We need a survey quadcopter for agronomists and trial stations. They photograph crop plots from the air and want the tagged pictures online before they leave the field, so it carries a mapping camera and a 5G modem. It sells through our dealers, about 100 a year, as a premium product: reliability comes before cost, but don't waste money. Dealers do the repairs, so blades and whole arms must change with hand tools.

Aim for 6 kg flying with the camera on, a 22.2 V pack, about 460 W in the hover and at least 25 minutes of it. I want 29.5 N of full thrust from each rotor for gusts. The camera is 26 megapixels, 640 g, with a 56 x 56 x 48 mm body, 156 mm long with its lens, and a 1/4 inch tripod socket. Some customers will fit other payloads, up to 1.2 kg. The payload must stay plumb while the aircraft tilts up to 25 degrees any way. The modem is a 44 x 58 x 24 mm box, 12 V and 7 W, with four aerial ports, all to be used. Expect light rain, dust and 45 °C. Packed with nothing taken off, it must fit a case 800 x 800 x 600 mm inside, and each arm should then take a 50 N shove at its motor. On the ground I want 50 mm under everything for stubble, and it must survive a level drop of 100 mm.

For making it, we have machining, sheet and tube work, plastic and metal printing, a small moulding press, heat treatment, painting and board assembly, plus the usual suppliers of castings, springs, rubber, optics and electronics. We have no carbon lay-up, and I don't want to start one for this.

**Design reasoning**

**Power decides the rotors**

I start with the hover. At 6 kg each rotor lifts 14.7 N. Ideal power is T^1.5/√(2ρA), and a 690 mm rotor has a disc of 0.374 m², so that is 59 W each and 236 W for four. With 0.65 for the blades and 0.8 for motor and controller, I draw about 455 W. Rotors of 500 mm would need about 625 W at the same mass. So 690 it is, on shafts 515 from the centre. Neighbouring shafts are then 728 apart and the tips pass 38 mm from each other.

Full thrust of 29.5 N at 2,500 rpm needs about 1.0 N m. A small geared motor could give that, but it adds gears and grease to a pod that breathes field air. I take a direct outer-rotor motor: a bought 72 mm stator wound for 130 rpm/V inside 42 magnets. At 0.073 N m/A it gives 0.65 N m at 9 A and 1.05 N m at 14.5 A. Each controller holds its motor to 15 A.

The pack is 16 Ah, or 355 Wh. Four motors at 15 A and 2 A for the rest make 62 A, within the 90 A peak of its XT90 socket.

**Arms that thrust holds shut**

The span is 1,720 mm, so the arms must fold. If they folded upward on a high pivot, thrust would open the joint: 29.5 N at 245 mm is 7.2 N m, or 290 N on a lock 25 mm from the pivot. I put the pivot 16 mm below the arm's axis and fold downward. Thrust then presses the upper edges of the joint faces together, 36 mm above the pivot, with about 200 N. At rest the lock carries only the arm's weight: about half a kilogram at 0.23 m, or 45 N.

The lock is a sprung cross pin in a hook. Pressing its button 5.5 mm brings a thin stem into the hook, which slips off. On the way up, a ramp lifts the pin and the arm clicks home. Two squeezed rubber washers brake the fold. Fork and tongue are 7075 aluminium, turned and milled, then bonded and riveted in.

Folded, the pivot is 367 mm up, so a pod ends 367 - 245 - 51 = 71 mm over the floor, or about 63 once the bows sag. Bows 45 mm lower would leave only 18 of the 50 asked. The rotors are first turned by hand to staggered angles so that the blades pass each other. A heel under each body stub cradles the folded tube.

The arm is a 40 mm phenolic laminate tube with a 1 mm wall. Its section modulus is 1,165 mm³, so 7.05 N m at its inner end gives 6 MPa. A bought carbon tube would be stiffer, but this one bends under 1 mm at full thrust, while I estimate 5 mm at the rotor from the body. Carbon bonded to aluminium would also invite corrosion in the wet.

**A nylon body that has to be stiff**

With no carbon lay-up and only 100 bodies a year, the choice is moulded or sintered. Tools for shells 528 mm across the stubs won't pay, so the body is sintered PA12 in two skins with a bonded lap. Nylon is soft, so the shape must work. The wall is 1.4 mm, thickening to 2.4 in the stubs. Two webs run inward from each stub to the belly and the rim. A 2 mm laminate deck, screwed to the webs, ties opposite arms together and carries the battery.

The pods are PA12 too. Each motor stands on a flanged drum with spokes and webs, and its screws bear on an aluminium plate. The rotor ring has 2 mm all round, because the nylon lets the motor tilt in forward flight.

The blades repeat enough to mould: eight per aircraft, 400 a year of each hand, in 30% glass-filled nylon. The section is thickest a quarter of the way back from the nose, to keep mass forward against flutter. Each root sits on two pegs under a clamp plate.

**Legs as springs**

Rigid struts would stop a drop within millimetres. I use two bows of 7.94 x 0.7 mm 42CrMo4 tube, bent soft, then hardened and tempered. Aluminium at 500 MPa stores about half as much energy per volume as this steel at 1,200. With feet free to slide and the middle free to flex between its clamps, each foot gives about 0.49 mm/N. A 100 mm drop at 6.9 kg then takes 50 mm of travel and 102 N a foot. At the clamp's edge, 269 mm inboard, that is 1,035 MPa on a modulus of 26.5 mm³, so the temper must leave at least 1,200 MPa. The bows can turn in their saddles, so the four milled tees alone keep the aircraft upright along its runners.

**Keeping the camera plumb**

Fixing the camera and correcting pictures afterwards would not meet the brief, so it hangs in two nested axes crossing 110 mm below the arms. Each has a geared servo at one end and a 624 bearing at the other. A 1.2 kg payload with its centre 60 mm below the axes, held at 30 degrees, asks 11.8 x 0.06 x 0.5 = 0.35 N m; the servos are rated at 0.5. Four silicone dampers isolate the mount, and nylon screws through them catch it if one tears.

**Heat, rain and wires**

The body is closed but for the wires' bores into the arms: a foam gasket under the lid, a seal at each hinge and a vent membrane. The modem's 7 W therefore leaves through a finned aluminium sink in the belly. Its seven fins fill the room between camera mount, bow and saddle, behind a nylon grille with 5 mm slots. Its four ports feed a rod aerial and three foils inside the shell, since nylon lets radio through. The pods breathe instead. Air enters eight holes in the lamp lens and leaves under a turning cap that overlaps the pod's lip against rain.

Three AWG18 phase wires and two lamp wires pass each fold through a 9 mm bore, with slack for the swing. The compass and satellite receiver sit in the lid's turret, 150 mm above the power board. Sprung contacts feed them, so no wire ties the lid.

**Building and mending it**

The skins are bonded first, then the floor, sink, grille and forks. Next come the bows and runners, then the boards, which have their heavy leads soldered on the bench. Arms arrive complete with motor and harness and are pinned on. Deck, camera mount, balanced propellers, battery and lid follow.

A propeller comes off with four M3 screws. For an arm, the dealer takes off lid, battery and deck (ten screws and one plug), unplugs three bullets and the lamp lead, cuts a tie, presses the lock, then pulls the clip and pivot.

**Check against the brief**

- Flying mass 6 kg: missed. I estimate 6.9 kg with wiring, the price of nylon and steel without carbon.
- Hover 460 W: missed. At 6.9 kg it becomes about 560 W. I see no cheap way to lose 0.9 kg: will the buyer take 6.9 kg and 560 W?
- 25 minutes: to be tested. Using 80% of 355 Wh at 580 W with the electronics gives 29.
- 29.5 N a rotor: not shown. The motor's 1.05 N m is only 5% above the 1.0 needed, which rests on my 0.65 for the blades. Torque and thrust are to be tested; if they fall short, the motor needs a larger stator and its controller a limit above 15 A.
- 1.2 kg payload: missed for all but bodies up to 56 x 56 mm, the most that the cradle takes. The servos have the torque for a centre within 60 mm below the axes. Other shapes need a second cradle with a flat plate. How it meets the two axes, and how large a payload can swing with it, have to be worked out.
- Plumb to 25 degrees: the travel is met, with 30 each way. How closely the servos, at 60 degrees a second, follow a gust is to be tested. The hood passes the rod aerial by only about 6 mm, to be tried at the extremes. When the aircraft tilts 25 degrees sideways, a runner stands about 35 degrees off the lens axis; with bows 45 mm lower it would be 42. A lens that sees wider than that has the runner in the picture, so the view is to be tested.
- Case: met in size, at about 690 x 690 x 581 mm. The folded blades don't yet clear the loaded bows, as told below.
- Ground clearance: met. Once the bows sag, the folded pods are about 63 mm up, the lens hood's soft lanyard about 90 and the rod aerial about 108. With bows 45 mm lower the lanyard would hang to 45 and the pods to 18.
- 100 mm drop: elastic by the sum above; to be tested.
- 50 N on a folded arm: to be tested. The short lever at the heel puts about 1.1 kN on it.
- Camera and modem: met. The camera screws to its tripod socket, and all four ports are used.
- Rain, dust and 45 °C: to be tested, above all the modem. A sink of 22 x 32 mm, with 132 mm of fins in all, may near 90 °C in flight. This one has 199 mm, which brings the rise from 45 K to 45 x 132/199 = 30 K, so about 75 °C and somewhat more behind the grille. That could still burn a hand, hence the grille. On the ground there is no rotor wash, and the fins can't shed 7 W in still air, so the modem must throttle itself when hot. That setting has still to be worked out, and whether the pictures then get out, tagged, before the customer leaves the field is to be tested. The four motor controllers have only their spreaders inside the closed body, so their temperature needs a sum too.
- Hand-tool repairs: met, with blades changed as a balanced propeller.
- 22.2 V pack, no carbon lay-up: both met.
- Cost: not costed.

Some weak spots stay open. The arm's first bending mode is near 16 Hz by estimate, below flying speed but crossed at every start and stop; how hard it shakes there has to be worked out before release. I put blade flutter near 3,350 rpm, which must be proved against the 2,500 peak. Folded blades clear the bows by only about 3 mm, and only with the weight off them. Where the feet slide, 17 N a foot spreads the bows about 9 mm at that height, and they push the blades outward. The bows' legs must therefore move in by more than 6 mm, with the drop sum done again; then the fit has to be tried, in the case too. Two more I count as missed. The motor branches have no fuses and rely on their controllers, and the battery plug is the only hard isolation. A short could start a fire, and the lid is shut beside live rotors. Each branch needs a fuse, sized for 15 A and its wires, and the motor supply a safety plug pulled from outside. What has to be worked out is a new layout of the power board, with room for the fuses and the motors' feed parted from the rest, and a sealed 60 A socket in the skin with a path for its leads.

The model that follows has no motor fuses, safety plug, second cradle or moved bow legs yet. All four hold up release.

design.py (build123d, millimetres) builds the pieces and their assembly, and ends with product, the parts list, where each made piece names the folder of its shop programs. Its other words: bodies: what moves as one, the first standing still; joins: how the copies of a body hold; joints: a tree, each at 0 in the pose drawn; stops: copies that meet at the end of a range; springs: their two ends; cables: drawn only; order: each copy with the way it comes from, and how far; show: about six seconds of the product at work; carries: the load of its use; yearly: how many are made in a year; spec: the ratings, loads, sizes and flows of such a product; drives: what moves each axis; tools: tool points with their payload; balances: it walks, flies, swims or balances; harnesses: wires and cables with their ends, holds and runs, cut to length. Part 1 of 3:

FILE: design.py
"""Survey quadcopter with folding arms, a levelled mapping camera and a 5G modem."""
import math
from functools import cache

from build123d import *


# ---- Skeleton. Heights are measured from the plane of the arm axes.
ARM_HEIGHT = 383
ROTOR_X = 515
FOLD_X = 270
SIDES = ("right", "rear", "left", "front")
GLUE = 0.1
LEAD_IN = 0.3
CLEAR = {2.2: 2.7, 2.9: 3.2, 3: 3.4, 4: 4.5}
PILOT = {2.2: 1.7, 2.9: 2.3}
INSERT_LENGTH = 6
RIVET_D, RIVET_HOLE, RIVET_AT = 3, 3.1, 18  # a blind rivet from below clocks and secures each bonded spigot of an arm

WALL = 1.4
BELLY_Z = -46
RIM_Z, RIM_R, RIM_T, RIM_DEPTH = 30, 137, 2.7, 12  # the rim rings the arms' moments together
BOWL = [(128, BELLY_Z), (139, -42), (150, -28), (157, -5), (157, 14), (153, 32), (148, 46)]  # radius, height
STUB_R = 21
STUB = [(120, 84, -45, 25, WALL), (140, 61, -42, 23, WALL), (160, 41, -33, 22, 1.6), (180, 29, -24, 21, 2),  # x, half width, bottom, top, wall
        (200, 23, -21, 21, 2.4), (222, 21, -21, 21, 2.4), (243, 21, -21, 21, 2.4), (264, 21, -21, 21, 2.4)]
WEB_Y, WEB_T = 22, 1.2
HEEL_LENGTH, HEEL_TOP, HEEL_Z, HEEL_NOSE = 28, -9, -30, 6
HEEL_WIDTH, HEEL_SPREAD, HEEL_WRAP = 24, 36, 3  # the heel's width at its foot and in the stub, and the depth of its cradle
SPLIT_ANGLE, LAP, LAP_T = 57, 8, 2  # two skins and a lap joint, to fit the printer
FIN_X, FIN_LENGTH, FIN_WIDTH, FIN_TOP, FIN_TIP = 214, 46, 30, -39, -119
FIN_ROUND, FIN_SPIGOT, FIN_WALL = 22, 10, 1.1
KEEL_R, KEEL_Z, KEEL_X = 14, -24, 135

# ---- Lid
LID_WALL, LID_GAP, LID_TOP, LID_FLANGE = 1.1, 0.6, 98, 1.8
LID_SIDE = [(153.5, RIM_Z + LID_GAP), (136, 72), (116, LID_TOP)]
LID_KEY_ANGLE, LID_KEY_WIDTH, LID_KEY_DROP, LID_KEY_REACH = 135, 8, 4, 2.5  # the lid seats one way only
GASKET_R, GASKET_WIDTH, GASKET_T, GASKET_ROOM = 148, 4, 3, 2  # very soft polyurethane foam, 6 kPa as fitted: 22 N shut the lid
CONTACT_Y, CONTACT_SIZE, CONTACT_PITCH, CONTACT_PEGS, CONTACT_PEG_D = 127, (24, 8), 3, 18, 3  # sprung contacts: no wire ties the lid
CONTACT_PADS_T, CONTACT_PINS = 5, 2.5
TURRET_R, TURRET_TOP = 55, 124
CAP_KEY = (6, 4, 2.5)  # keeps the cap from turning
CAP_SIDE = [(TURRET_R, TURRET_TOP), (TURRET_R, 127), (40, 141), (18, 145), (0, 145)]
CLIP_T, CLIP_WIDTH, CLIP_Z, CLIP_SCREW_Z = 6, 22, 106, 113
MAST_Y, MAST_Z, MAST_D, MAST_HEIGHT = -36, 138, 26, 60
MAST_LEAD_ANGLE, MAST_LEAD_DROP = -40, 7
LID_JACK_X = 86
SMA_D, SMA_PITCH, SMA_HOLE, SMA_LENGTH, SMA_AF, SMA_NUT, SMA_PANEL = 6.35, 25.4 / 36, 6.5, 9, 8, 2, 2  # SMA, 1/4-36
CATCH_ANGLE, CATCH_Z, CATCH_OUT, CATCH_IN = -33, 45, 151.5, 139
STUD_D, STUD_FLATS, STUD_HEAD, STUD_RIM, STUD_WING, STUD_LENGTH, STUD_KEY = 6, 3, 12, 1.5, 6.5, 23.5, 5
STUD_PILOT_D, STUD_PILOT, STUD_PUSH = 8.2, 4, 1
CATCH_WASHER_T, CATCH_PIN_D, CATCH_PIN_LENGTH, CATCH_NOTCH, CATCH_STOP, CATCH_BOSS_D = 1, 2, 12, 0.7, 2.5, 15
CATCH_SPRING_D, CATCH_SPRING_FREE, CATCH_SPRING_FITTED, CATCH_SPRING_COILS = 7.8, 11, 6, 3.5
CATCH_GAP = CATCH_WASHER_T + STUD_PUSH
KEEPER_R, KEEPER_T, KEEPER_WIDTH, KEEPER_HORN, KEEPER_DROP, KEEPER_SCREWS, KEEPER_FOOT = 133, 1.52, 17, 6, 24, 9, 4.5
KEEPER_EYE, KEEPER_SLOT, KEEPER_RELIEF, KEEPER_ROUND = STUD_D + 0.3, STUD_FLATS + 1.2, 1, 1.5

# ---- Fold hinge
ARM_D, ARM_BORE = 40, 38
COLLAR, SPIGOT_D, SPIGOT_BORE, SPIGOT_LENGTH = 6, 37.6, 35.8, 35
FORK_SOLID, TONGUE_SOLID = 12.8, 7.5
PIVOT_Z, PIVOT_D, PIVOT_HEAD, PIVOT_HEAD_T, PIVOT_TAIL = -16, 5, 7.5, 1.2, 2
KNUCKLE_R, KNUCKLE_TOP, KNUCKLE_HALF = 5, 4.5, 5
LUG_IN, LUG_OUT, LUG_LEAD, RELIEF_Z, RELIEF_R = 6.25, 11.5, 0.8, -9.4, 2.1
DRAG_D, DRAG_T = 9.5, 1.5  # rubber washers, 70 Shore A, squeezed between knuckle and lugs: 0.7 N m brake the arm and keep it folded
BUSH_D, BUSH_LENGTH = 6, 5
LOCK_X, LOCK_Z, LOCK_D, LOCK_STEM, LOCK_TRAVEL = -5.5, 9, 6, 3, 5.5
HOOK_Y, HOOK_T, HOOK_R, HOOK_SLOT, HOOK_SLANT = 4, 4.4, 6, 4, 17
RAMP_FROM, RAMP_ANGLE, LOCK_CONE = 6.4, 30, 0.9  # the hook's ramp lifts the pin by its coned shoulder, so that a raised arm clicks home
POCKET_WIDTH, POCKET_LENGTH, POCKET_Z, POCKET_R, POCKET_DEPTH = 4.8, 15.2, 9.4, 1.7, 11.8  # blind, so that no rain passes the seal
BUTTON_D, BUTTON_LENGTH, BUTTON_NOSE, BUTTON_NOSE_D, BUTTON_BORE_DEPTH, BUTTON_FLOOR = 8, 12.5, 5.5, 5, 6, -0.5
LOCK_HEAD = 12
LOCK_STEM_LENGTH = HOOK_Y - POCKET_WIDTH / 2 - BUTTON_FLOOR + LOCK_TRAVEL + BUTTON_BORE_DEPTH  # it bottoms in the button, which sets the travel
SPRING_D, SPRING_WIRE, SPRING_FREE, SPRING_COILS = 7, 0.6, 14, 5
WAY_Y, WAY_Z, WAY_D, WAY_ROUND, FORK_FUNNEL, TONGUE_FUNNEL = -2, -2.5, 9, 1, 12, 17
SEAL_D, SEAL_T, SEAL_SEAT = 13, 2, 1.6
RUN = 0.04  # play of a running fit
PRESS = 0.03
CLIPS = {4: (9, 0.7), 6: (12, 0.7)}  # DIN 6799: groove, outside, thickness
CLIP_GROOVE = 0.75

# ---- Pod and motor
POD_WALL = 1.2
POD_SIDE = [(43.5, -28), (51, -1), (47, 29)]
POD_BOTTOM, POD_TOP = POD_SIDE[0][1], POD_SIDE[2][1]
POD_NECK, POD_BLEND, POD_SPIGOT, POD_BORE = 64, 6, 25, 35
LIP_R, LIP_BORE, LIP_TOP = 42.5, 82.5, 33  # the bore leaves the rotor ring room to tilt in forward flight
MOTOR_Z, BULKHEAD_T, BULKHEAD_R, SPOKE_WIDTH = 7, 3, 23, 8
SKIRT_Z, SKIRT_T, POD_WEB_Y, POD_WEB_T, POD_WEB_TOP = -17, 1.4, 16, 1.8, 16
DRUM_FLANGE_R, DRUM_FLANGE_T = 28, 2  # a flange at each end keeps the bulkhead's drum round under the rotor's moment
MOTOR_CIRCLE, MOTOR_SPIGOT = 36, 20
MOTOR_PLATE_D, MOTOR_PLATE_BORE, MOTOR_PLATE_T = 42.5, 29, 1.21
BASE_D, BASE_T, BASE_NECK, BASE_BORE, BASE_BOTTOM, BASE_TOP = 44, 4.5, 22, 14, 4.5, 32.5
BASE_VENT, BASE_VENT_CIRCLE = 8, 33
SHAFT_D, BEARING_D, BEARING_T, INNER_RING_D, SHIM_T = 8, 16, 5, 10.6, 0.5  # bearing 688
SHAFT_BOTTOM, SHAFT_TOP, SHAFT_HEAD, SHIM_D = 1.5, 44.5, 10, 10
STATOR_Z, STATOR_D, STATOR_T, STATOR_BORE, SLOTS, POLES = 21.5, 72, 7, 20, 36, 42
YOKE_R, TOOTH_WIDTH, COIL_R, COIL_LENGTH, COIL_WIDTH, COIL_OVER = 25, 2.2, 30, 9, 4.2, 2
AIR_GAP, MAGNET_T = 0.5, 1.5
RING_BORE = STATOR_D + 2 * (AIR_GAP + MAGNET_T)
RING_D, RING_BOTTOM = 78.5, 21
BELL_Z = BASE_TOP + SHIM_T
BELL_WEB, BELL_SPIGOT, BELL_RIM, BELL_VENT, BELL_VENT_CIRCLE, BELL_VENTS = 1.6, 2.5, 1.2, 18, 51, 6
HUB_Z, HUB_D, HUB_T, HUB_END_D, HUB_CIRCLE = 40.5, 27, 3.5, 12, 20
COVER_SIDE = [(47, POD_TOP + 1.5), (43, 37), (34, HUB_Z - 0.6)]
COVER_WALL = 0.9
CLAMP_T = 1.52
LAMP_D, LAMP_Z, LAMP_HOLE_R, LAMP_T = 60, -19, 26, 1
LENS_DEPTH, LENS_FLAT, LENS_WALL, LENS_SPIGOT, LENS_SEAT, DRAIN_D = 6, 38, 1.5, 2.5, 41, 2
LENS_HOLE_R, LENS_PLAY = 33.5, 0.2  # the lens comes off for the motor's screws
AIR_INLET_D, AIR_INLET_CIRCLE, AIR_INLETS = 8, 62, 8  # cooling air enters through the lens and leaves under the cover's rim
POD_TIE = (-48.5, 0, 0)
STUB_TIE = (180, 0, -13)

BLADE_HOLES = (21, 32)
ROOT_FROM, ROOT_TO, ROOT_WIDTH, ROOT_T = 14, 42, 20, 6
ROOT_PEG_D, CLAMP_ROOM = 6, 0.3  # two pegs of the hub locate each root; pegs and boss end under the clamp, so that it squeezes the thinnest root
HUB_POST_D, HUB_POST_PLAY = 5.8, 0.4  # the hub's screws seat on posts that pass through the clamp, and so tighten on metal only
BLADE_Z = HUB_Z + HUB_T + ROOT_T / 2
BLADE = [(38, 9, -9, 5.8, 0, 0), (46, 10, -12, 6, 6, 0), (60, 14, -19, 5.8, 20, 0.6), (80, 19, -29, 4.8, 23, 1.4),  # radius, leading and
         (110, 23, -35, 4.2, 19, 2), (130, 23.5, -36, 4, 17, 2.1), (150, 23, -36, 3.8, 15, 2.2), (200, 21, -32, 3.4, 12, 2),  # trailing edge, thickness,
         (250, 18, -26, 2.9, 10, 1.6), (295, 14, -20, 2.3, 8, 1.2), (328, 9, -15, 1.8, 7, 0.8), (345, 1, -10, 1.4, 7, 0.3)]  # pitch angle, camber
TRAILING_T = 0.5
PARKED = (90, 84, 87, 84)  # staggered so, the blades pass each other and the ground as the arms fold

# ---- Inside the body
BOARD_T = 1.6
FLOOR_R, FLOOR_RING, FLOOR_Z, FLOOR_T, RIB_T = 124, 80, -38, 1, 1.3
BOARD_Z = -33
STACK_PITCH, STANDOFF_LENGTH = 44, 14
POWER_SIZE, POWER_CORNER, FLIGHT_SIZE, FLIGHT_CORNER = 100, 15, 70, 9
FLIGHT_Z = BOARD_Z + BOARD_T + STANDOFF_LENGTH
DRIVER_X, DRIVER_SIZE, DRIVER_HOLES = 103, (46, 72), (38, 64)
DRIVER_PLUG_X, DRIVER_PLUG_Y, DRIVER_LAMP_Y, DRIVER_SUPPLY_Y, DRIVER_SIGNAL_Y = 15, -11, 6, 14, 24
INLET_AT, OUTLET_AT, COMMAND_AT = (36, 36), (45, 14), (31, 21)
INLET_PITCH, INLET_HOLE, DRIVER_SUPPLY_X, DRIVER_SUPPLY_PITCH, DRIVER_SUPPLY_HOLE = 14, 4.4, -18, 6, 2.15
PHASE_PITCH, PHASE_SOCKET, PHASE_SOCKET_D = 6, 9, 4.5
SPREADER_T, THERMAL_T = 0.76, 0.5
RADIO_X, RADIO_ANGLE, RADIO_SIZE, RADIO_HOLES = 90, 225, (50, 48), (42, 40)
MODEM_X, MODEM_ANGLE, MODEM_SIZE, MODEM_HOLES = 91, 315, (44, 58, 24), 52
MODEM_FOIL, MODEM_FOIL_Z, MODEM_FOIL_STEP = (30, 14), 4, 18
SINK_AT, SINK_SIZE, SINK_BOSS, SINK_ROUND, SINK_BASE, SINK_FIN = (10, -10), (22, 30), (14, 22), 3, 2, 10
SINK_SLOTS, SINK_SLOT, SINK_PITCH, SINK_PAD_T, SINK_PAD_ROOM = 6, 4.2, 5.6, 1.5, 1.2
SINK_ROOM = (40, 35)  # along and across the bow, between it and the camera mount
GRILLE_GAP, GRILLE_T, GRILLE_SLOTS = 1, 1.5, (5, 5, 7)  # number, width and pitch of the slots
NAV_D, NAV_Z, NAV_HOLE_R = 58, 117, 24
SOCKET_X, SOCKET_ANGLE, SOCKET_Z, SOCKET_HOLES, SOCKET_FLANGE, SOCKET_HALF = 81, 45, 16, 30, 2.5, 9
SOCKET_BODY, SOCKET_WINDOW = (11, 22), (18, 42)
VENT_AT = (-44, 12)
PORT_AT, PORT_SIZE = (-89, 66), (28, 10)
ROD_AT, ROD_LENGTH, ROD_LEAN, STUB_AERIAL_AT, STUB_AERIAL_LENGTH, JACK_BOSS_D = (105, -55), 218, 2, (-113, -48), 68, 18
DECK_R, DECK_HUB_R, DECK_HALF, DECK_Z, DECK_T, DECK_SCREW_X, POST_X = 136, 96, 31, 12, 2, 129, 68
DECK_TOP = DECK_Z + DECK_T
DECK_WINDOW, DECK_WINDOWS = 26, ((45, 32), (84, 18), (114, 16))  # width; place and length along each bar
POST_D, POST_TIE = 6.5, -6
BATTERY, PAD_T = (190, 76, 62), 2
STRAP_X, STRAP_WIDTH, STRAP_T = 44, 20, 1.2
STOP_SIZE, STOP_PEGS, STOP_PEG_D = (8, 40, 12), 28, 4
STOP_X = BATTERY[0] / 2 + STOP_SIZE[0] / 2 + 0.5

BOW_D, BOW_WALL, BOW_Y, BOW_FLAT, BOW_R, BOW_ANGLE = 7.938, 0.7, 105, 52, 262, 85
RUNNER_D, RUNNER_WALL, RUNNER_LENGTH = 9.525, 0.7, 544
TEE_D, TEE_LENGTH, TEE_HEIGHT, TEE_ROUND, TEE_BLEND = 12.5, 24, 24, 6, 3.5
TEE_BORE, TEE_SOCKET, TEE_FLOOR = 9.7, 8.1, 6.5  # runner and bow are bonded in with epoxy
END_CAP_DEPTH = 10
SADDLE_X, SADDLE_SCREWS, SADDLE_WIDTH, SADDLE_EAR = 46, 19, 12, 4.5
BOW_Z = ARM_HEIGHT + BELLY_Z - BOW_D / 2
RUNNER_Z = TEE_D / 2
BOW_TAIL = (BOW_Z - BOW_R * (1 - math.cos(math.radians(BOW_ANGLE))) - RUNNER_Z) / math.sin(math.radians(BOW_ANGLE))
RUNNER_X = BOW_FLAT + BOW_R * math.sin(math.radians(BOW_ANGLE)) + BOW_TAIL * math.cos(math.radians(BOW_ANGLE))

# ---- Camera mount
MOUNT_SQUARE, FOOT_Z, PLATE_T = 100, -52, 1.9
DAMPERS, DAMPER_HEIGHT, DAMPER_NECK, DAMPER_BORE, DAMPER_FLANGE = (144, 90), 15, 9, 4.4, 1.5
HANG_Z = FOOT_Z - 2 * PLATE_T - DAMPER_HEIGHT
SAFETY_PLAY = 4  # the nut hangs clear of the damper, and catches the mount only if that tears
DAMPER_FRAME, DAMPER_WINDOW = (130, 162), (108, 137)
GIMBAL_Z = -110
FRAME_SIZE, FRAME_WALL = (122, 132, 30), 2.2
CAMERA, CAMERA_TOP, CAMERA_SOCKET = (56, 56, 48), 22, 1
TRUNNION, JOINT_GAP, CHEEK = 6, 2, 8.5  # inner boss, gap and outer cheek of either mount axis
CRADLE_HALF = CAMERA[0] / 2 + 0.3 + TRUNNION
CRADLE_WALL = 3
HANGER_Y = FRAME_SIZE[1] / 2 + JOINT_GAP
HANGER_SCREWS, HANGER_SCREW_Y = 32, 74
SERVO, SERVO_OFFSET, SERVO_HOLES, SERVO_ROW, SERVO_TAB, HORN = (40, 20, 24), 10, 48, 10, 2.5, (19, 8, 3)  # standard servo mounting, 48 x 10
IDLER_D, IDLER_BORE, IDLER_T, IDLER_RING = 13, 4, 5, 6.9  # bearing 624
IDLER_SEAT = IDLER_D + GLUE  # bored after sintering; the bearing is bonded in
HOOD_WALL = 1.5
HOOD_SIDE = [(45, -19), (45, -60), (42, -115), (40, -140), (35, -148)]
HOOD_SCOOP, HOOD_SCREWS = 32, (-28, -38)
CRADLE_REACH = HOOD_SIDE[0][0] - HOOD_WALL - GLUE
TRIPOD_D, TRIPOD_PITCH, TRIPOD_Z = 6.35, 1.27, -20  # 1/4-20 UNC; a straight driver passes under the roll frame
TRIPOD_DEPTH, TRIPOD_SCREW = 5.5, 7.9  # tripod socket to ISO 1222; the screw ends short of its floor
TAG_LENGTH, TAG_WIDTH, TAG_T, TAG_X, TAG_ANGLE = 68, 20, 1, 12, 31

FROM_BASE = (Align.CENTER, Align.CENTER, Align.MIN)
FROM_TOP = (Align.CENTER, Align.CENTER, Align.MAX)
CUT = Mode.SUBTRACT


# ---- Features
def profile(points, plane=Plane.XZ):
    """A closed sketch through the corners; a third number rounds that corner."""
    with BuildSketch(plane) as sketch:
        with BuildLine():
            Polyline(*(p[:2] for p in points), close=True)
        make_face()
        for u, v, radius in (p for p in points if len(p) == 3):
            fillet(sketch.vertices().sort_by_distance((u, v))[0], radius)
    return sketch.sketch


def barrel(side, inset=0.0):
    """Half section of a round body whose side is an arc through three points."""
    with BuildSketch(Plane.XZ) as sketch:
        with BuildLine():
            arc = ThreePointArc(*((r - inset, z) for r, z in side))
            Polyline(arc @ 1, (0, side[2][1]), (0, side[0][1]), arc @ 0)
        make_face()
    return sketch.sketch


def rod(d, start, end, at=((0, 0),), plane=Plane.XY, mode=Mode.ADD):
    """Round bosses at these places of a plane, from start to end along its normal."""
    with Locations(*(plane.location * Pos(u, v, min(start, end)) for u, v in at)):
        Cylinder(d / 2, abs(end - start), align=FROM_BASE, mode=mode)


def bore(d, start, end, at=((0, 0),), plane=Plane.XY):
    rod(d, start, end, at, plane, CUT)


def polar(radius, angle):
    return radius * math.cos(math.radians(angle)), radius * math.sin(math.radians(angle))


def circle_of(d, count, first=45):
    return [polar(d / 2, first + 360 * k / count) for k in range(count)]


def corners(width, length):
    return [(u * width / 2, v * length / 2) for u, v in ((1, 1), (-1, 1), (-1, -1), (1, -1))]


def carried(place, points):
    return [tuple((place * Pos(*p)).position)[:2] for p in points]


ALONG_Y = Plane.ZX  # places on it are (z, x)

# ---- Places in the body
QUARTERS = [Rot(0, 0, 90 * k) for k in range(4)]
DRIVERS = [turn * Pos(DRIVER_X, 0, BOARD_Z) for turn in QUARTERS]
RADIO = Rot(0, 0, RADIO_ANGLE) * Pos(RADIO_X, 0, BOARD_Z)
MODEM = Rot(0, 0, MODEM_ANGLE) * Pos(MODEM_X, 0, BOARD_Z)
SOCKET = Rot(0, 0, SOCKET_ANGLE) * Pos(SOCKET_X, 0, SOCKET_Z)
SINK = MODEM * Pos(*SINK_AT, BELLY_Z - BOARD_Z)
BELLY_JACKS = [Pos(*ROD_AT, BELLY_Z - 0.6) * Rot(0, -ROD_LEAN, 0), Pos(*STUB_AERIAL_AT, BELLY_Z)]  # the rod leans away from the camera's swing
CATCH_TURNS = [Rot(0, 0, CATCH_ANGLE + a) for a in (0, 180)]
STUD_SEATS = [turn * Pos(CATCH_OUT + CATCH_GAP, 0, CATCH_Z) * Rot(0, 90, 0) for turn in CATCH_TURNS]
KEEPER_SEATS = [turn * Pos(KEEPER_R, 0, CATCH_Z) * Plane.YZ.location for turn in CATCH_TURNS]
KEEPER_HOLES = [(s * KEEPER_SCREWS / 2, -KEEPER_DROP) for s in (1, -1)]
MODEM_EARS = [(s * MODEM_HOLES / 2, 0) for s in (1, -1)]
SOCKET_EARS = [(0, s * SOCKET_HOLES / 2) for s in (1, -1)]
PHASE_HOLES = [(DRIVER_PLUG_X, DRIVER_PLUG_Y + k * PHASE_PITCH) for k in (-1, 0, 1)]
STACK_HOLES = corners(STACK_PITCH, STACK_PITCH)
SADDLES = corners(2 * SADDLE_X, 2 * BOW_Y)
SADDLE_HOLES = [(x, y + s * SADDLE_SCREWS / 2) for x, y in SADDLES for s in (1, -1)]
MOUNT_HOLES = corners(MOUNT_SQUARE, MOUNT_SQUARE)
HANGER_HOLES = corners(HANGER_SCREWS, 2 * HANGER_SCREW_Y)
SERVO_EARS = carried(Pos(SERVO_OFFSET, 0), corners(SERVO_HOLES, SERVO_ROW))
LAMP_HOLES = circle_of(2 * LAMP_HOLE_R, 2, 90)
LENS_HOLES = circle_of(2 * LENS_HOLE_R, 2, 90)
AIR_HOLES = circle_of(AIR_INLET_CIRCLE, AIR_INLETS, 180 / AIR_INLETS)
NAV_HOLES = circle_of(2 * NAV_HOLE_R, 3, 60)
MOTOR_HOLES = circle_of(MOTOR_CIRCLE, 4)
HUB_HOLES = circle_of(HUB_CIRCLE, 4)
ROOT_HOLES = [(s * x, 0) for s in (1, -1) for x in BLADE_HOLES]
DECK_HOLES = [p for turn in QUARTERS for p in carried(turn, [(DECK_SCREW_X, s * WEB_Y) for s in (1, -1)])]
POST_HOLES = circle_of(2 * POST_X, 2, 90)
CONTACT_HOLES = [(s * CONTACT_PEGS / 2, CONTACT_Y) for s in (1, -1)]
PEG_HOLES = corners(2 * STOP_X, STOP_PEGS)
OVER = Rot(180, 0, 0)
LAMP = Pos(0, 0, LAMP_Z) * OVER
NAV = Pos(0, 0, NAV_Z) * OVER


# ---- Body
@cache
def bowl(inset):
    with BuildPart() as part:
        with BuildSketch(Plane.XZ.rotated((0, 0, 45))):
            with BuildLine():
                side = Spline(*((r - inset, z + inset * (k < 2)) for k, (r, z) in enumerate(BOWL)))
                Polyline(side @ 1, (0, BOWL[-1][1]), (0, BELLY_Z + inset), side @ 0)
            make_face()
        revolve()
    return part.part


def stub(depth):
    """An arm's stub, from its outside (depth 0) to the inside of its wall (1)."""
    with BuildPart() as part:
        for x, half, bottom, top, wall in STUB:
            with BuildSketch(Plane.YZ.offset(x)), Locations((0, (top + bottom) / 2)):
                Ellipse(half - depth * wall, (top - bottom) / 2 - depth * wall)
        loft()
    return part.part


def hull(inset):
    """The bowl with its four stubs, blended on the outside."""
    with BuildPart() as part:
        add(bowl(inset))
        with PolarLocations(0, 4):
            add(stub(inset / WALL))
        if not inset:
            roots = [e for e in part.edges().filter_by(GeomType.BSPLINE) if e.is_closed and (e @ 0).length < STUB[3][0]]
            fillet(roots, 12)
        rod(2 * (KEEL_R - inset), KEEL_X, FIN_X, [(0, KEEL_Z)], Plane.YZ)
        with BuildSketch(Plane.XY.offset(FIN_TOP)), Locations((FIN_X, 0)):
            SlotOverall(FIN_LENGTH - 2 * inset, FIN_WIDTH - 2 * inset)
        extrude(amount=-FIN_TOP - 5)
    return part.part


def tie_anchor(place, span, inward):
    """A bar from wall to wall, with a T-shaped tongue for a cable tie."""
    for x, length, width in ((-7, 5, span), (0, 12, 4), (4.5, 3, 8)):
        with Locations(Pos(place) * Pos(inward * x, 0, 0)):
            Box(length, width, 2)


def tie_bar():
    with BuildPart() as part:
        tie_anchor(STUB_TIE, 2 * ARM_D, -1)
        add(stub(0.5), mode=Mode.INTERSECT)
    return part.part


def stub_webs():
    """Two webs that lead an arm's moment into belly, rim and deck, each with a lug for a deck screw."""
    nose, step, top, lugs = DECK_SCREW_X - 2, RIM_R - 0.5, RIM_Z - 2, DECK_HOLES[:2]
    with BuildPart() as part:
        for x, y in lugs:
            web = [(nose, BELLY_Z), (FIN_X, BELLY_Z), (FIN_X, top), (step, top), (step, DECK_Z), (nose, DECK_Z)]
            extrude(profile(web, Plane.XZ.offset(-y)), WEB_T / 2, both=True)
            with Locations((x, y, DECK_Z)):
                Box(20, 6, 4, align=(Align.MIN, Align.CENTER, Align.MAX))
        rod(9, DECK_Z - 10, DECK_Z, lugs)
        bore(4, DECK_Z - INSERT_LENGTH - 1.5, DECK_Z, lugs)
        with BuildPart(mode=Mode.INTERSECT):
            add(bowl(WALL / 2))
            add(stub(0.5))
    return part.part


def heel():
    """The stop of a folded arm. Its nose cradles the tube, and its flanks lead the load up into the sides of the stub."""
    end, folded = FOLD_X - COLLAR, FOLD_X - PIVOT_Z
    stop = folded - ARM_D / 2 + HEEL_WRAP
    side = [(end - HEEL_LENGTH, HEEL_TOP), (end, HEEL_TOP), (end, HEEL_Z + HEEL_NOSE),
            (stop, HEEL_Z + HEEL_NOSE), (stop, HEEL_Z), (end - 3, HEEL_Z, 3)]
    flank = [(HEEL_WIDTH / 2, HEEL_Z), (HEEL_SPREAD / 2, HEEL_TOP)]
    with BuildPart() as part:
        extrude(profile(side, Plane.XZ), STUB_R, both=True)
        extrude(profile(flank + [(-y, z) for y, z in flank[::-1]], Plane.YZ), folded, both=True, mode=Mode.INTERSECT)
        bore(ARM_D, HEEL_Z, HEEL_Z + HEEL_NOSE, [(folded, 0)])
    return part.part


@cache
def shell():
    """Both skins as one, turned so that their joint is the XZ plane."""
    end = FOLD_X - COLLAR
    with BuildPart() as part:
        add(hull(0))
        with PolarLocations(0, 4):
            add(heel())
        add(hull(WALL), mode=CUT)
        split(bisect_by=Plane.XY.offset(RIM_Z), keep=Keep.BOTTOM)
        edge = LID_SIDE[0][0] - 0.5
        revolve(profile([(RIM_R, RIM_Z - RIM_DEPTH), (RIM_R + RIM_T, RIM_Z - RIM_DEPTH), (RIM_R + RIM_T, RIM_Z - RIM_T),
                         (edge, RIM_Z - RIM_T), (edge, RIM_Z), (RIM_R + 0.6, RIM_Z), (RIM_R, RIM_Z - 0.6)]))
        with Locations(Rot(0, 0, LID_KEY_ANGLE) * Pos(RIM_R, 0, RIM_Z)):
            Box(2 * LID_KEY_REACH + 1.4, LID_KEY_WIDTH + 0.6, LID_KEY_DROP + 1, align=FROM_TOP, mode=CUT)
        for seat in KEEPER_SEATS:
            with Locations(seat * Pos(0, -KEEPER_DROP)):
                Box(KEEPER_WIDTH, 2 * KEEPER_FOOT, RIM_R + 2 - KEEPER_R, align=FROM_BASE)
            bore(PILOT[2.2], 0, 8, KEEPER_HOLES, Plane(seat))
        for turn in QUARTERS:
            bore(ARM_BORE, end - SPIGOT_LENGTH - 0.5, end, plane=Plane(turn * Plane.YZ.location))  # socket for the fork
            bore(BUTTON_D + 1, -ARM_D, ARM_D, [(LOCK_Z, FOLD_X + LOCK_X)], Plane(turn * ALONG_Y.location))
        bore(RIVET_HOLE, -STUB_R - 1, 0, circle_of(2 * (end - RIVET_AT), 4, 0))
        with PolarLocations(0, 4):
            add(tie_bar())
            add(stub_webs())
        rod(12, FOOT_Z, BELLY_Z + 3, MOUNT_HOLES)
        bore(5, FOOT_Z, FOOT_Z + INSERT_LENGTH + 1.5, MOUNT_HOLES)
        rod(9, BELLY_Z + 1, FLOOR_Z - GLUE, SADDLE_HOLES)
        bore(4, BELLY_Z, BELLY_Z + INSERT_LENGTH + 1, SADDLE_HOLES)
        rod(JACK_BOSS_D, BELLY_Z + 1.2, FLOOR_Z - GLUE, [ROD_AT, STUB_AERIAL_AT])  # bonded to the floor; the hexagon keeps the jack from turning
        rod(12, 0, SMA_PANEL, plane=Plane(BELLY_JACKS[0]))
        for seat in map(Plane, BELLY_JACKS):
            with BuildSketch(seat.offset(SMA_PANEL)):
                RegularPolygon(SMA_AF / 2 + 0.25, 6, major_radius=False)
            extrude(amount=FLOOR_Z - BELLY_Z, mode=CUT)
            bore(SMA_HOLE, 0, SMA_PANEL, plane=seat)
        with BuildSketch(Plane(SINK)):
            RectangleRounded(SINK_BOSS[0] + 0.4, SINK_BOSS[1] + 0.4, SINK_ROUND)
        extrude(amount=2 * WALL, mode=CUT)
        bore(4, BELLY_Z, FLOOR_Z, [VENT_AT])
        with Locations((*PORT_AT, BELLY_Z)):
            Box(PORT_SIZE[0] + 0.4, PORT_SIZE[1] + 0.4, 4 * WALL, mode=CUT)
    return part.part.rotate(Axis.Z, -SPLIT_ANGLE)


def lap(outer, start, end):
    with BuildPart() as part:
        add(bowl(outer))
        add(bowl(WALL + GLUE + LAP_T), mode=CUT)
        with Locations(Rot(0, 0, SPLIT_ANGLE) * Pos(0, (start + end) / 2, RIM_Z - 4)):
            Box(400, end - start, 100, align=FROM_TOP, mode=Mode.INTERSECT)
    return part.part.rotate(Axis.Z, -SPLIT_ANGLE)


def make_front_shell():
    with BuildPart() as part:
        add(shell())
        split(bisect_by=Plane.XZ)
    return part.part


def make_rear_shell():
    with BuildPart() as part:
        add(shell())
        split(bisect_by=Plane.XZ, keep=Keep.BOTTOM)
        add(lap(WALL / 2, 0.5, LAP / 2))
        add(lap(WALL + GLUE, -LAP, 0.5))
    return part.part


def fin_body(inset, top):
    with BuildPart() as part:
        with BuildSketch(Plane.XY.offset(top)):
            SlotOverall(FIN_LENGTH - 2 * inset, FIN_WIDTH - 2 * inset)
        extrude(amount=FIN_TIP + FIN_ROUND - top)
        for angle in (0, 15, 30, 45, 60, 75):
            wide, deep = polar(1, angle)
            with BuildSketch(Plane.XY.offset(FIN_TIP + FIN_ROUND - (FIN_ROUND - inset) * deep)):
                SlotOverall((FIN_LENGTH - 2 * inset) * wide, (FIN_WIDTH - 2 * inset) * wide)
        loft()
    return part.part


def make_fin():
    """Radome of the telemetry aerial."""
    neck = WALL + GLUE
    with BuildPart() as part:
        add(fin_body(0, FIN_TOP))
        add(fin_body(FIN_WALL, FIN_TOP - 2), mode=CUT)
        with BuildSketch(Plane.XY.offset(FIN_TOP)):
            SlotOverall(FIN_LENGTH - 2 * neck, FIN_WIDTH - 2 * neck)
        extrude(amount=FIN_SPIGOT)
        chamfer(part.edges().group_by(Axis.Z)[-1], LEAD_IN)
        with BuildSketch(Plane.XY.offset(FIN_TOP - 3)):
            SlotOverall(FIN_LENGTH - 2 * (neck + FIN_WALL), FIN_WIDTH - 2 * (neck + FIN_WALL))
        extrude(amount=FIN_SPIGOT + 3, mode=CUT)
    return part.part


def make_floor():
    """Ribbed tray that ties the two skins together and carries the boards."""
    foot, top = BELLY_Z + WALL + GLUE, FLOOR_Z + FLOOR_T
    bosses = [p for place in DRIVERS for p in carried(place, corners(*DRIVER_HOLES))]
    bosses += carried(RADIO, corners(*RADIO_HOLES)) + carried(MODEM, MODEM_EARS)
    with BuildPart() as part:
        with BuildSketch(Plane.XY.offset(FLOOR_Z)):
            Circle(FLOOR_R + 1.5)
            with PolarLocations(DRIVER_X, 4):
                RectangleRounded(36, 46, 6, mode=CUT)
            with PolarLocations(44, 4):
                RectangleRounded(32, 44, 8, mode=CUT)
            with PolarLocations(MODEM_X + 6, 2, 135, 180):
                RectangleRounded(26, 32, 8, mode=CUT)
            with Locations(SINK * Pos(0, 0, -BELLY_Z)):
                RectangleRounded(*SINK_SIZE, 6, mode=CUT)
            with Locations(SOCKET * Pos(24, 0, -SOCKET_Z)):
                RectangleRounded(26, 60, 8, mode=CUT)
            Circle(20, mode=CUT)
        extrude(amount=FLOOR_T)
        with BuildSketch(Plane.XY.offset(foot)):
            for r in (FLOOR_R, FLOOR_RING):
                Circle(r)
                Circle(r - RIB_T, mode=CUT)
            with PolarLocations(0, 2, 0, 180):
                Rectangle(2 * FLOOR_R - RIB_T, RIB_T)
        extrude(amount=top - foot)
        rod(5.5, FLOOR_Z - 2, BOARD_Z, bosses)
        bore(PILOT[2.2], FLOOR_Z - 2, BOARD_Z, bosses)
        rod(8, foot, BOARD_Z, STACK_HOLES)
        bore(4, BOARD_Z - INSERT_LENGTH - 1.5, BOARD_Z, STACK_HOLES)
        rod(POST_D, foot, DECK_Z, circle_of(2 * POST_X, 4, 0))
        bore(PILOT[2.9], DECK_Z - 9, DECK_Z, POST_HOLES)
        with PolarLocations(POST_X, 4), Locations((0, 0, POST_TIE - 3), (0, 0, POST_TIE + 3)):  # slots for a cable tie
            Box(POST_D, 3, 1.5, mode=CUT)
        rod(7, foot, SOCKET_Z, carried(SOCKET, SOCKET_EARS))
        with BuildSketch(Plane(SOCKET * Pos(0, 0, DECK_TOP - SOCKET_Z))):  # the deck's window braces this collar against the hand on the plug
            RectangleRounded(SOCKET_WINDOW[0] - 1, SOCKET_WINDOW[1] - 1, 4)
            with Locations((SOCKET_BODY[0] / 2 + 0.3, 0)):  # open toward the power board, for the ready-soldered leads
                Rectangle(SOCKET_WINDOW[0], SOCKET_BODY[1] + 0.6, align=(Align.MAX, Align.CENTER), mode=CUT)
        extrude(amount=-DECK_T - 1)
        with Locations(SOCKET * Pos(2.5, 0, -24)):
            Box(RIB_T, SOCKET_HOLES, SOCKET_Z - FLOOR_Z - 24, align=FROM_TOP)
        bore(PILOT[2.9], SOCKET_Z - 9, SOCKET_Z, carried(SOCKET, SOCKET_EARS))
        with Locations(Rot(0, 0, SPLIT_ANGLE) * Pos(0, -LAP / 4, foot)):  # clears the lap
            Box(400, 1.5 * LAP + 1, LAP_T + 0.6, align=FROM_BASE, mode=CUT)
        bore(10, foot, FLOOR_Z, SADDLE_HOLES)
        bore(JACK_BOSS_D + 1, foot, FLOOR_Z, [ROD_AT, STUB_AERIAL_AT])
        bore(SMA_AF + 3, FLOOR_Z, top, [ROD_AT, STUB_AERIAL_AT])
        with Locations((*PORT_AT, foot)):
            Box(PORT_SIZE[0] + 6, PORT_SIZE[1] + 6, top - foot, align=FROM_BASE, mode=CUT)
    return part.part


def make_deck():
    """Carries the battery, and ties the webs of opposite arms together as their upper chord."""
    with BuildPart() as part:
        with BuildSketch() as plan:
            with PolarLocations(0, 2, 0, 180):
                Rectangle(2 * DECK_R + 2, 2 * DECK_HALF)
            Circle(DECK_R, mode=Mode.INTERSECT)
            Circle(DECK_HUB_R)
            fillet([v for v in plan.vertices() if min(abs(v.X), abs(v.Y)) > 1], 5)
            RectangleRounded(DECK_WINDOW, DECK_WINDOW, 5, mode=CUT)
            for place, length in DECK_WINDOWS:
                with PolarLocations(place, 4):
                    RectangleRounded(length, DECK_WINDOW, 5, mode=CUT)
            with PolarLocations(SOCKET_X, 4, SOCKET_ANGLE):
                RectangleRounded(*SOCKET_WINDOW, 4, mode=CUT)
            with Locations(*corners(2 * STRAP_X, BATTERY[1] + 2)):
                SlotOverall(STRAP_WIDTH + 1, 4, mode=CUT)
        extrude(amount=DECK_T)
        bore(CLEAR[3] + 0.2, 0, DECK_T, DECK_HOLES + POST_HOLES)
        bore(STOP_PEG_D, 0, DECK_T, PEG_HOLES)
        bore(CONTACT_PEG_D + 2 * GLUE, 0, DECK_T, CONTACT_HOLES)
    return part.part


def make_battery_stop():
    length, width, height = STOP_SIZE
    with BuildPart() as part:
        extrude(profile([(-length / 2, 0), (length / 2, 0), (length / 2, 2), (2.5 - length / 2, height), (1 - length / 2, height), (-length / 2, height - 2)]),
                width / 2, both=True)
        rod(STOP_PEG_D - 2 * GLUE, -DECK_T, 0, [(0, s * STOP_PEGS / 2) for s in (1, -1)])
        chamfer(part.edges().group_by(Axis.Z)[0], LEAD_IN)
    return part.part


def make_battery_pad():
    with BuildPart() as part:
        with BuildSketch():
            RectangleRounded(BATTERY[0] - 6, BATTERY[1] - 6, 6)
        extrude(amount=PAD_T)
    return part.part


def ring(outside, inside, height):
    with BuildPart() as part:
        rod(outside, 0, height)
        bore(inside, 0, height)
    return part.part


def make_lid_gasket():
    return ring(2 * GASKET_R, 2 * (GASKET_R - GASKET_WIDTH), GASKET_T)


def under_driver(thickness):
    """The motor board's outline, cut back round its through-hole leads."""
    with BuildPart() as part:
        with BuildSketch() as plan:
            Rectangle(*DRIVER_SIZE)
            with Locations((DRIVER_SIZE[0] / 2, DRIVER_PLUG_Y)):
                Rectangle(30, 22, mode=CUT)
            with Locations((-DRIVER_SIZE[0] / 2, DRIVER_SUPPLY_Y)):
                Rectangle(22, 18, mode=CUT)
            fillet(plan.vertices(), 2)
        extrude(amount=thickness)
        bore(CLEAR[2.2], 0, thickness, corners(*DRIVER_HOLES))
    return part.part


def make_heat_spreader():
    return under_driver(SPREADER_T)


def make_thermal_pad():
    return under_driver(THERMAL_T)


SINK_HEIGHT = BOARD_Z - BELLY_Z - SINK_PAD_ROOM


def sink_plan(grow):
    """The modem sink's outline, grown by this much. It fills the room between camera mount, bow and saddle."""
    with BuildSketch() as plan:
        with Locations((-SINK_SIZE[0] / 2 - grow, -SINK_SIZE[1] / 2 - grow)):
            Rectangle(2 * SINK_ROOM[0], 2 * SINK_ROOM[0], align=(Align.MIN, Align.MIN))
        Rectangle(SINK_ROOM[0] + 2 * grow, SINK_ROOM[1] + 2 * grow, rotation=-MODEM_ANGLE, mode=Mode.INTERSECT)
    return plan.sketch


def sink_slots(count, width, pitch, top, height, mode=CUT):
    """Slots along the bow, from this top downward."""
    with Locations(Rot(0, 0, -MODEM_ANGLE) * Pos(0, 0, top)), GridLocations(0, pitch, 1, count):
        Box(2 * SINK_ROOM[0], width, height, align=FROM_TOP, mode=mode)


def make_sink_grille():
    """Keeps hands off the hot fins. It is open below and at the fins' ends."""
    depth = SINK_BASE + SINK_FIN + GRILLE_GAP
    with BuildPart() as part:
        extrude(sink_plan(GRILLE_GAP + GRILLE_T), depth + GRILLE_T, dir=(0, 0, -1))
        extrude(sink_plan(GRILLE_GAP), depth, dir=(0, 0, -1), mode=CUT)
        sink_slots(*GRILLE_SLOTS, -SINK_BASE - 1, SINK_FIN - 1)
        with BuildPart(mode=CUT):
            sink_slots(*GRILLE_SLOTS, -SINK_BASE, 2 * SINK_FIN, Mode.ADD)
            extrude(sink_plan(0), 2 * depth, dir=(0, 0, -1), mode=Mode.INTERSECT)
    return part.part


def make_modem_sink():
    """Leads the modem's heat through the belly into the rotors' wash."""
    with BuildPart() as part:
        extrude(sink_plan(0), SINK_BASE + SINK_FIN, dir=(0, 0, -1))
        sink_slots(SINK_SLOTS, SINK_SLOT, SINK_PITCH, -SINK_BASE, SINK_FIN)
        with BuildSketch():
            RectangleRounded(*SINK_BOSS, SINK_ROUND)
        extrude(amount=SINK_HEIGHT)
    return part.part


def make_modem_pad():
    with BuildPart() as part:
        with BuildSketch():
            RectangleRounded(*SINK_BOSS, SINK_ROUND)
        extrude(amount=SINK_PAD_T)
    return part.part


# ---- Boards
def oblong_board(size, holes):
    with BuildPart() as part:
        with BuildSketch():
            RectangleRounded(*size, 2)
        extrude(amount=BOARD_T)
        bore(CLEAR[2.2], 0, BOARD_T, corners(*holes))
    return part.part


def stack_board(size, corner):
    with BuildPart() as part:
        with BuildSketch() as plan:
            Rectangle(size, size)
            chamfer(plan.vertices(), corner)
        extrude(amount=BOARD_T)
        bore(3.2, 0, BOARD_T, STACK_HOLES)
    return part.part


def round_board(d, holes, thickness):
    with BuildPart() as part:
        rod(d, 0, thickness)
        bore(CLEAR[2.2], 0, thickness, holes)
    return part.part


def make_power_board():
    with BuildPart() as part:
        add(stack_board(POWER_SIZE, POWER_CORNER))
        bore(INLET_HOLE, 0, BOARD_T, carried(Pos(*INLET_AT), circle_of(INLET_PITCH, 2, -45)))
    return part.part


def make_flight_board():
    return stack_board(FLIGHT_SIZE, FLIGHT_CORNER)


def make_motor_board():
    with BuildPart() as part:
        add(oblong_board(DRIVER_SIZE, DRIVER_HOLES))
        bore(DRIVER_SUPPLY_HOLE, 0, BOARD_T, PHASE_HOLES + [(DRIVER_SUPPLY_X, DRIVER_SUPPLY_Y + s * DRIVER_SUPPLY_PITCH / 2) for s in (1, -1)])
    return part.part


def make_radio_board():
    return oblong_board(RADIO_SIZE, RADIO_HOLES)


def make_navigation_board():
    return round_board(NAV_D, NAV_HOLES, BOARD_T)


def make_lamp_board():
    return round_board(LAMP_D, LAMP_HOLES, LAMP_T)


# ---- Lid
def lid_body(inset):
    top, roof, turret = LID_TOP - inset, TURRET_TOP - inset, TURRET_R - inset
    with BuildPart() as part:
        with BuildSketch(Plane.YZ) as section:
            with BuildLine():
                (r0, z0), (r1, z1), (r2, _) = LID_SIDE
                side = ThreePointArc((r0 - 1.1 * inset, z0), (r1 - 1.2 * inset, z1), (r2 - 0.5 * inset, top))
                Polyline(side @ 1, (turret, top), (turret, roof), (0, roof), (0, z0), side @ 0)
            make_face()
            fillet(section.vertices().sort_by_distance((r2, top))[0], 8 - inset)
            fillet(section.vertices().sort_by_distance((turret, top))[0], 5 + inset)
        revolve()
    return part.part


CATCH_FACE = CATCH_IN - CATCH_OUT - CATCH_GAP
CATCH_PIN_AT = CATCH_FACE + CATCH_NOTCH - CATCH_PIN_D / 2
CATCH_SPRING_SEAT = -STUD_PILOT - CATCH_SPRING_FITTED


def catch_boss():
    """Its inner face has two stops for the stud's cross pin, and a notch at shut and at open."""
    with BuildPart() as part:
        rod(CATCH_BOSS_D, CATCH_FACE - CATCH_STOP, -CATCH_GAP)
        with Locations((0, 0, CATCH_FACE)), PolarLocations(0, 2, 90):
            Box(CATCH_BOSS_D, CATCH_BOSS_D, CATCH_STOP, align=(Align.MIN, Align.MIN, Align.MAX), mode=CUT)
        with Locations((0, 0, CATCH_FACE + CATCH_NOTCH)), PolarLocations(0, 2, 0, 180):
            Box(CATCH_BOSS_D + 1, CATCH_PIN_D + 0.2, CATCH_NOTCH + CATCH_STOP, align=FROM_TOP, mode=CUT)
    return part.part


def make_lid():
    seat, lip = RIM_Z + GASKET_ROOM, RIM_R - 0.6
    with BuildPart() as part:
        add(lid_body(0))
        add(lid_body(LID_WALL), mode=CUT)
        edge = LID_SIDE[0][0] - LID_WALL
        revolve(profile([(lip - LID_WALL, RIM_Z - 3), (lip - LEAD_IN, RIM_Z - 3), (lip, RIM_Z - 2), (lip, seat),
                         (edge, seat), (edge - 0.6, seat + LID_FLANGE), (lip - LID_WALL, seat + LID_FLANGE)]))
        flank = [(LID_KEY_WIDTH / 4, RIM_Z - LID_KEY_DROP), (LID_KEY_WIDTH / 2, RIM_Z - 1), (LID_KEY_WIDTH / 2, seat + 1)]
        across = Plane(Rot(0, 0, LID_KEY_ANGLE) * Plane.YZ.offset(RIM_R).location)
        extrude(profile(flank + [(-y, z) for y, z in flank[::-1]], across), LID_KEY_REACH, both=True)
        with BuildPart():  # ribbed shelf for the contact pads
            nose = CONTACT_Y - CONTACT_SIZE[1] / 2
            with Locations((0, nose, seat)):
                Box(CONTACT_SIZE[0] + 2, lip - nose, LID_FLANGE, align=(Align.CENTER, Align.MIN, Align.MIN))
            extrude(profile([(nose, seat + 1), (edge, seat + 1), (edge, seat + 20)], Plane.YZ), LID_WALL / 2, both=True)
            add(lid_body(LID_WALL / 2), mode=Mode.INTERSECT)
        bore(CONTACT_PEG_D + 2 * GLUE, seat, seat + LID_FLANGE, CONTACT_HOLES)
        spigot = TURRET_R - LID_WALL - 0.3
        revolve(profile([(spigot - 1.2, TURRET_TOP), (spigot, TURRET_TOP), (spigot, TURRET_TOP + 1.6),
                         (spigot - LEAD_IN, TURRET_TOP + 2), (spigot - 1.2, TURRET_TOP + 2)]))
        with Locations((0, spigot - 1, TURRET_TOP)):
            Box(CAP_KEY[0] + 0.4, *CAP_KEY[1:], align=FROM_BASE, mode=CUT)
        for place in STUD_SEATS:
            add(place * catch_boss())
            bore(STUD_D + 0.3, CATCH_FACE - CATCH_STOP, 0, plane=Plane(place))
            bore(STUD_PILOT_D + 0.3, CATCH_SPRING_SEAT, 0, plane=Plane(place))
        for s in (1, -1):
            rod(7, s * (TURRET_R - 8), s * (TURRET_R - 0.5), [(0, CLIP_SCREW_Z)], Plane.YZ)
            bore(PILOT[2.9], s * (TURRET_R - 7), s * (TURRET_R + 1), [(0, CLIP_SCREW_Z)], Plane.YZ)
        rod(5.5, NAV_Z, TURRET_TOP - 0.5, carried(NAV, NAV_HOLES))
        bore(PILOT[2.2], NAV_Z, TURRET_TOP - 1, carried(NAV, NAV_HOLES))
        rod(12, LID_TOP - SMA_PANEL, LID_TOP - 0.5, [(LID_JACK_X, 0)])
        bore(SMA_HOLE, LID_TOP - SMA_PANEL, LID_TOP, [(LID_JACK_X, 0)])
    return part.part


def cap_body(inset):
    with BuildPart() as part:
        side = [(max(r - inset, 0), z - inset * (0, 0.5, 0.9, 1, 1)[k]) for k, (r, z) in enumerate(CAP_SIDE)]
        revolve(profile([(0, TURRET_TOP), side[0], (*side[1], 4), (*side[2], 12), (*side[3], 60), side[4]]))
        seat = MAST_Z - SMA_NUT - SMA_PANEL * bool(inset)
        rod(MAST_D + 1 - 2 * inset, TURRET_TOP, seat, [(0, MAST_Y)])
        bore(MAST_D + 2 + 2 * inset, seat, seat + 20, [(0, MAST_Y)])
    return part.part


MAST_SOCKET = Pos(0, MAST_Y, MAST_Z - SMA_NUT - SMA_PANEL) * Rot(0, 0, MAST_LEAD_ANGLE)


def make_turret_cap():
    with BuildPart() as part:
        add(cap_body(0))
        add(cap_body(LID_WALL), mode=CUT)
        with Locations((0, TURRET_R - LID_WALL / 2, TURRET_TOP)):
            Box(*CAP_KEY, align=(Align.CENTER, Align.MAX, Align.MIN))
        rod(MAST_D - 2, MAST_Z - SMA_NUT, MAST_Z, [(0, MAST_Y)])  # the mast is screwed down onto this ring
        bore(SMA_AF + 5, MAST_Z - SMA_NUT, MAST_Z, [(0, MAST_Y)])
        bore(SMA_HOLE, TURRET_TOP, MAST_Z, [(0, MAST_Y)])
        bore(4, 10, 40, [(0, SMA_PANEL - MAST_LEAD_DROP)], Plane(MAST_SOCKET * Plane.YZ.location))
    return part.part


def make_cap_clip():
    (r, _), (_, shoulder), (tip, crown) = CAP_SIDE[:3]
    with BuildPart() as part:
        revolve(profile([(r, CLIP_Z), (r + CLIP_T, CLIP_Z, 2), (r + CLIP_T, shoulder + 3, 4), (r - 3, crown, 3), (tip + 2, crown),
                         (tip + 2, crown - 2 * (crown - shoulder) / (r - tip)), (r, shoulder)], Plane.YZ))
        with Locations((r, 0, TURRET_TOP)):
            Box(r, CLIP_WIDTH, 60, mode=Mode.INTERSECT)
        bore(CLEAR[2.9], r - 1, r + CLIP_T, [(0, CLIP_SCREW_Z)], Plane.YZ)
        bore(6.5, r + 3.5, r + CLIP_T + 1, [(0, CLIP_SCREW_Z)], Plane.YZ)
    return part.part

STUD = [(0, STUD_RIM + STUD_WING), (STUD_HEAD / 2 - 1.5, STUD_RIM + STUD_WING), (STUD_HEAD / 2, STUD_RIM + STUD_WING - 1.5), (STUD_HEAD / 2, 0),
        (STUD_PILOT_D / 2, 0), (STUD_PILOT_D / 2, LEAD_IN - STUD_PILOT), (STUD_PILOT_D / 2 - LEAD_IN, -STUD_PILOT), (STUD_D / 2, -STUD_PILOT),
        (STUD_D / 2, LEAD_IN - STUD_LENGTH), (STUD_D / 2 - LEAD_IN, -STUD_LENGTH), (0, -STUD_LENGTH)]


def groove(d, start, end):
    revolve(profile([(d / 2, start), (d, start), (d, end), (d / 2, end)]), mode=CUT)


def make_catch_stud():
    """Push-and-turn stud: its flats pass the keeper's slot when the wing stands upright."""
    with BuildPart() as part:
        revolve(profile(STUD))
        bore(CATCH_PIN_D - PRESS / 2, -STUD_D, STUD_D, [(CATCH_PIN_AT, 0)], ALONG_Y)
        for start, height in ((STUD_RIM, STUD_WING), (-STUD_LENGTH, STUD_KEY)):
            with Locations(*((s * (STUD_FLATS + STUD_HEAD) / 2, 0, start) for s in (1, -1))):
                Box(STUD_HEAD, 2 * STUD_HEAD, height, align=FROM_BASE, mode=CUT)
    return part.part


def make_catch_washer():
    """Wipes the stud's pilot against rain, and ends its push."""
    return ring(STUD_HEAD, STUD_PILOT_D, CATCH_WASHER_T)


def make_catch_spring():
    return ring(CATCH_SPRING_D, CATCH_SPRING_D - 2 * SPRING_WIRE, CATCH_SPRING_FITTED)


def make_keeper():
    """Its eye is relieved downward, so that the stud turns however hard the lid is pressed."""
    with BuildPart() as part:
        with BuildSketch() as plan:
            with Locations((0, KEEPER_HORN)):
                Rectangle(KEEPER_WIDTH, KEEPER_HORN + KEEPER_DROP + KEEPER_FOOT, align=(Align.CENTER, Align.MAX))
            with Locations((0, -KEEPER_RELIEF / 2)):
                SlotCenterToCenter(KEEPER_RELIEF, KEEPER_EYE, rotation=90, mode=CUT)
            Rectangle(KEEPER_SLOT, KEEPER_HORN, align=(Align.CENTER, Align.MIN), mode=CUT)
            fillet([v for v in plan.vertices() if not -KEEPER_DROP < v.Y < 1], KEEPER_ROUND)
        extrude(amount=KEEPER_T)
        bore(CLEAR[2.2], 0, KEEPER_T, KEEPER_HOLES)
    return part.part


# ---- Fold hinge: x along the arm, 0 on the joint face
def spigot_section(way, solid):
    """Half section (x, radius) of a hinge half's spigot."""
    end, r = COLLAR + SPIGOT_LENGTH, SPIGOT_D / 2
    points = [(COLLAR, 0), (COLLAR, r), (end - 1, r), (end, r - LEAD_IN), (end, SPIGOT_BORE / 2), (solid, SPIGOT_BORE / 2), (solid, 0)]
    return [(way * x, r) for x, r in points]


def collar_outline(half, gap=0.0):
    """The collar seen along the arm: round above, a knuckle or two lugs below."""
    with BuildSketch() as sketch:
        Circle(ARM_D / 2)
        with Locations((0, RELIEF_Z)):
            down = (Align.CENTER, Align.MAX)
            Rectangle(ARM_D, ARM_D, align=down, mode=CUT)
            Rectangle(2 * half, RELIEF_Z - PIVOT_Z + KNUCKLE_R, align=down)
            if gap:
                Rectangle(2 * gap, ARM_D, align=down, mode=CUT)
        fillet([v for v in sketch.vertices() if abs(v.Y - RELIEF_Z) < 0.01 and abs(v.X) < half + 1], RELIEF_R)
    return sketch.sketch


def knuckle(way, start, end):
    with BuildSketch(ALONG_Y.offset(start)) as side:
        with Locations((PIVOT_Z, 0)):
            Circle(KNUCKLE_R)
        with Locations((PIVOT_Z + KNUCKLE_TOP, way * KNUCKLE_R)):
            Rectangle(3 * KNUCKLE_R, 2 * KNUCKLE_R, align=(Align.MAX, Align.CENTER), mode=Mode.INTERSECT)
    extrude(side.sketch, end - start)


def way_mouths(part):
    return part.edges().filter_by(GeomType.CIRCLE).filter_by(lambda e: abs(2 * e.radius - WAY_D) < 0.01).sort_by(Axis.X)


def make_hinge_fork():
    with BuildPart() as part:
        revolve(profile(spigot_section(-1, FORK_SOLID)), Axis.X)
        extrude(Plane.YZ * collar_outline(LUG_OUT, LUG_IN), -COLLAR)
        knuckle(1, LUG_IN, LUG_OUT)
        knuckle(1, -LUG_OUT, -LUG_IN)
        lead = [(KNUCKLE_R - LUG_LEAD - 1, LUG_IN - 1), (KNUCKLE_R + 1, LUG_IN + LUG_LEAD + 1)]  # for the drag washers
        extrude(profile(lead + [(x, -y) for x, y in lead[::-1]], Plane.XY.offset(PIVOT_Z)), KNUCKLE_R, both=True, mode=CUT)
        with BuildSketch(Plane.YZ), Locations((HOOK_Y, POCKET_Z)):
            RectangleRounded(POCKET_WIDTH, POCKET_LENGTH, POCKET_R)
        extrude(amount=-POCKET_DEPTH, mode=CUT)
        bore(WAY_D, -FORK_SOLID, 0, [(WAY_Y, WAY_Z)], Plane.YZ)
        fillet(way_mouths(part)[-1], WAY_ROUND)
        chamfer(way_mouths(part)[0], (FORK_FUNNEL - WAY_D) / 2)
        bore(RIVET_HOLE, -ARM_D, 0, [(-COLLAR - RIVET_AT, 0)])
        bore(PIVOT_D, -LUG_OUT, LUG_OUT, [(PIVOT_Z, 0)], ALONG_Y)
        for d, start, end in ((LOCK_D, HOOK_Y, ARM_D), (CLEAR[3], BUTTON_FLOOR, HOOK_Y), (BUTTON_D, -ARM_D, BUTTON_FLOOR)):
            bore(d, start, end, [(LOCK_Z, LOCK_X)], ALONG_Y)
    return part.part


def make_hinge_tongue():
    with BuildPart() as part:
        revolve(profile(spigot_section(1, TONGUE_SOLID)), Axis.X)
        extrude(Plane.YZ * collar_outline(KNUCKLE_HALF), COLLAR)
        knuckle(-1, -KNUCKLE_HALF, KNUCKLE_HALF)
        with BuildSketch(Plane.XZ.offset(-HOOK_Y)), Locations((LOCK_X, LOCK_Z)):  # the hook
            Circle(HOOK_R)
            Rectangle(-LOCK_X, 2 * HOOK_R, align=(Align.MIN, Align.CENTER))
            Circle(LOCK_D / 2, mode=CUT)
            Rectangle(2 * HOOK_R, HOOK_SLOT, rotation=HOOK_SLANT, align=(Align.MAX, Align.CENTER), mode=CUT)
        extrude(amount=HOOK_T / 2, both=True)
        slot = Plane(Pos(LOCK_X, HOOK_Y - HOOK_T / 2, LOCK_Z) * Rot(0, 180 - HOOK_SLANT, 0))
        ramp = [(RAMP_FROM, 0), (RAMP_FROM, HOOK_T), (RAMP_FROM - HOOK_T / math.tan(math.radians(RAMP_ANGLE)), HOOK_T)]
        extrude(profile(ramp, slot), HOOK_R + 1, both=True, mode=CUT)
        bore(BUSH_D, -KNUCKLE_HALF, KNUCKLE_HALF, [(PIVOT_Z, 0)], ALONG_Y)
        bore(WAY_D, 0, TONGUE_SOLID, [(WAY_Y, WAY_Z)], Plane.YZ)
        chamfer(way_mouths(part)[-1], (TONGUE_FUNNEL - WAY_D) / 2)
        bore(RIVET_HOLE, -ARM_D, 0, [(COLLAR + RIVET_AT, 0)])
        bore(SEAL_D, 0, SEAL_SEAT, [(WAY_Y, WAY_Z)], Plane.YZ)
    return part.part


def make_hinge_seal():
    return ring(SEAL_D, WAY_D, SEAL_T)


def make_drag_washer():
    return ring(DRAG_D, PIVOT_D + 0.2, DRAG_T)


PIVOT_GROOVE = -2 * LUG_OUT - 0.1
PIVOT_END = PIVOT_GROOVE - PIVOT_TAIL
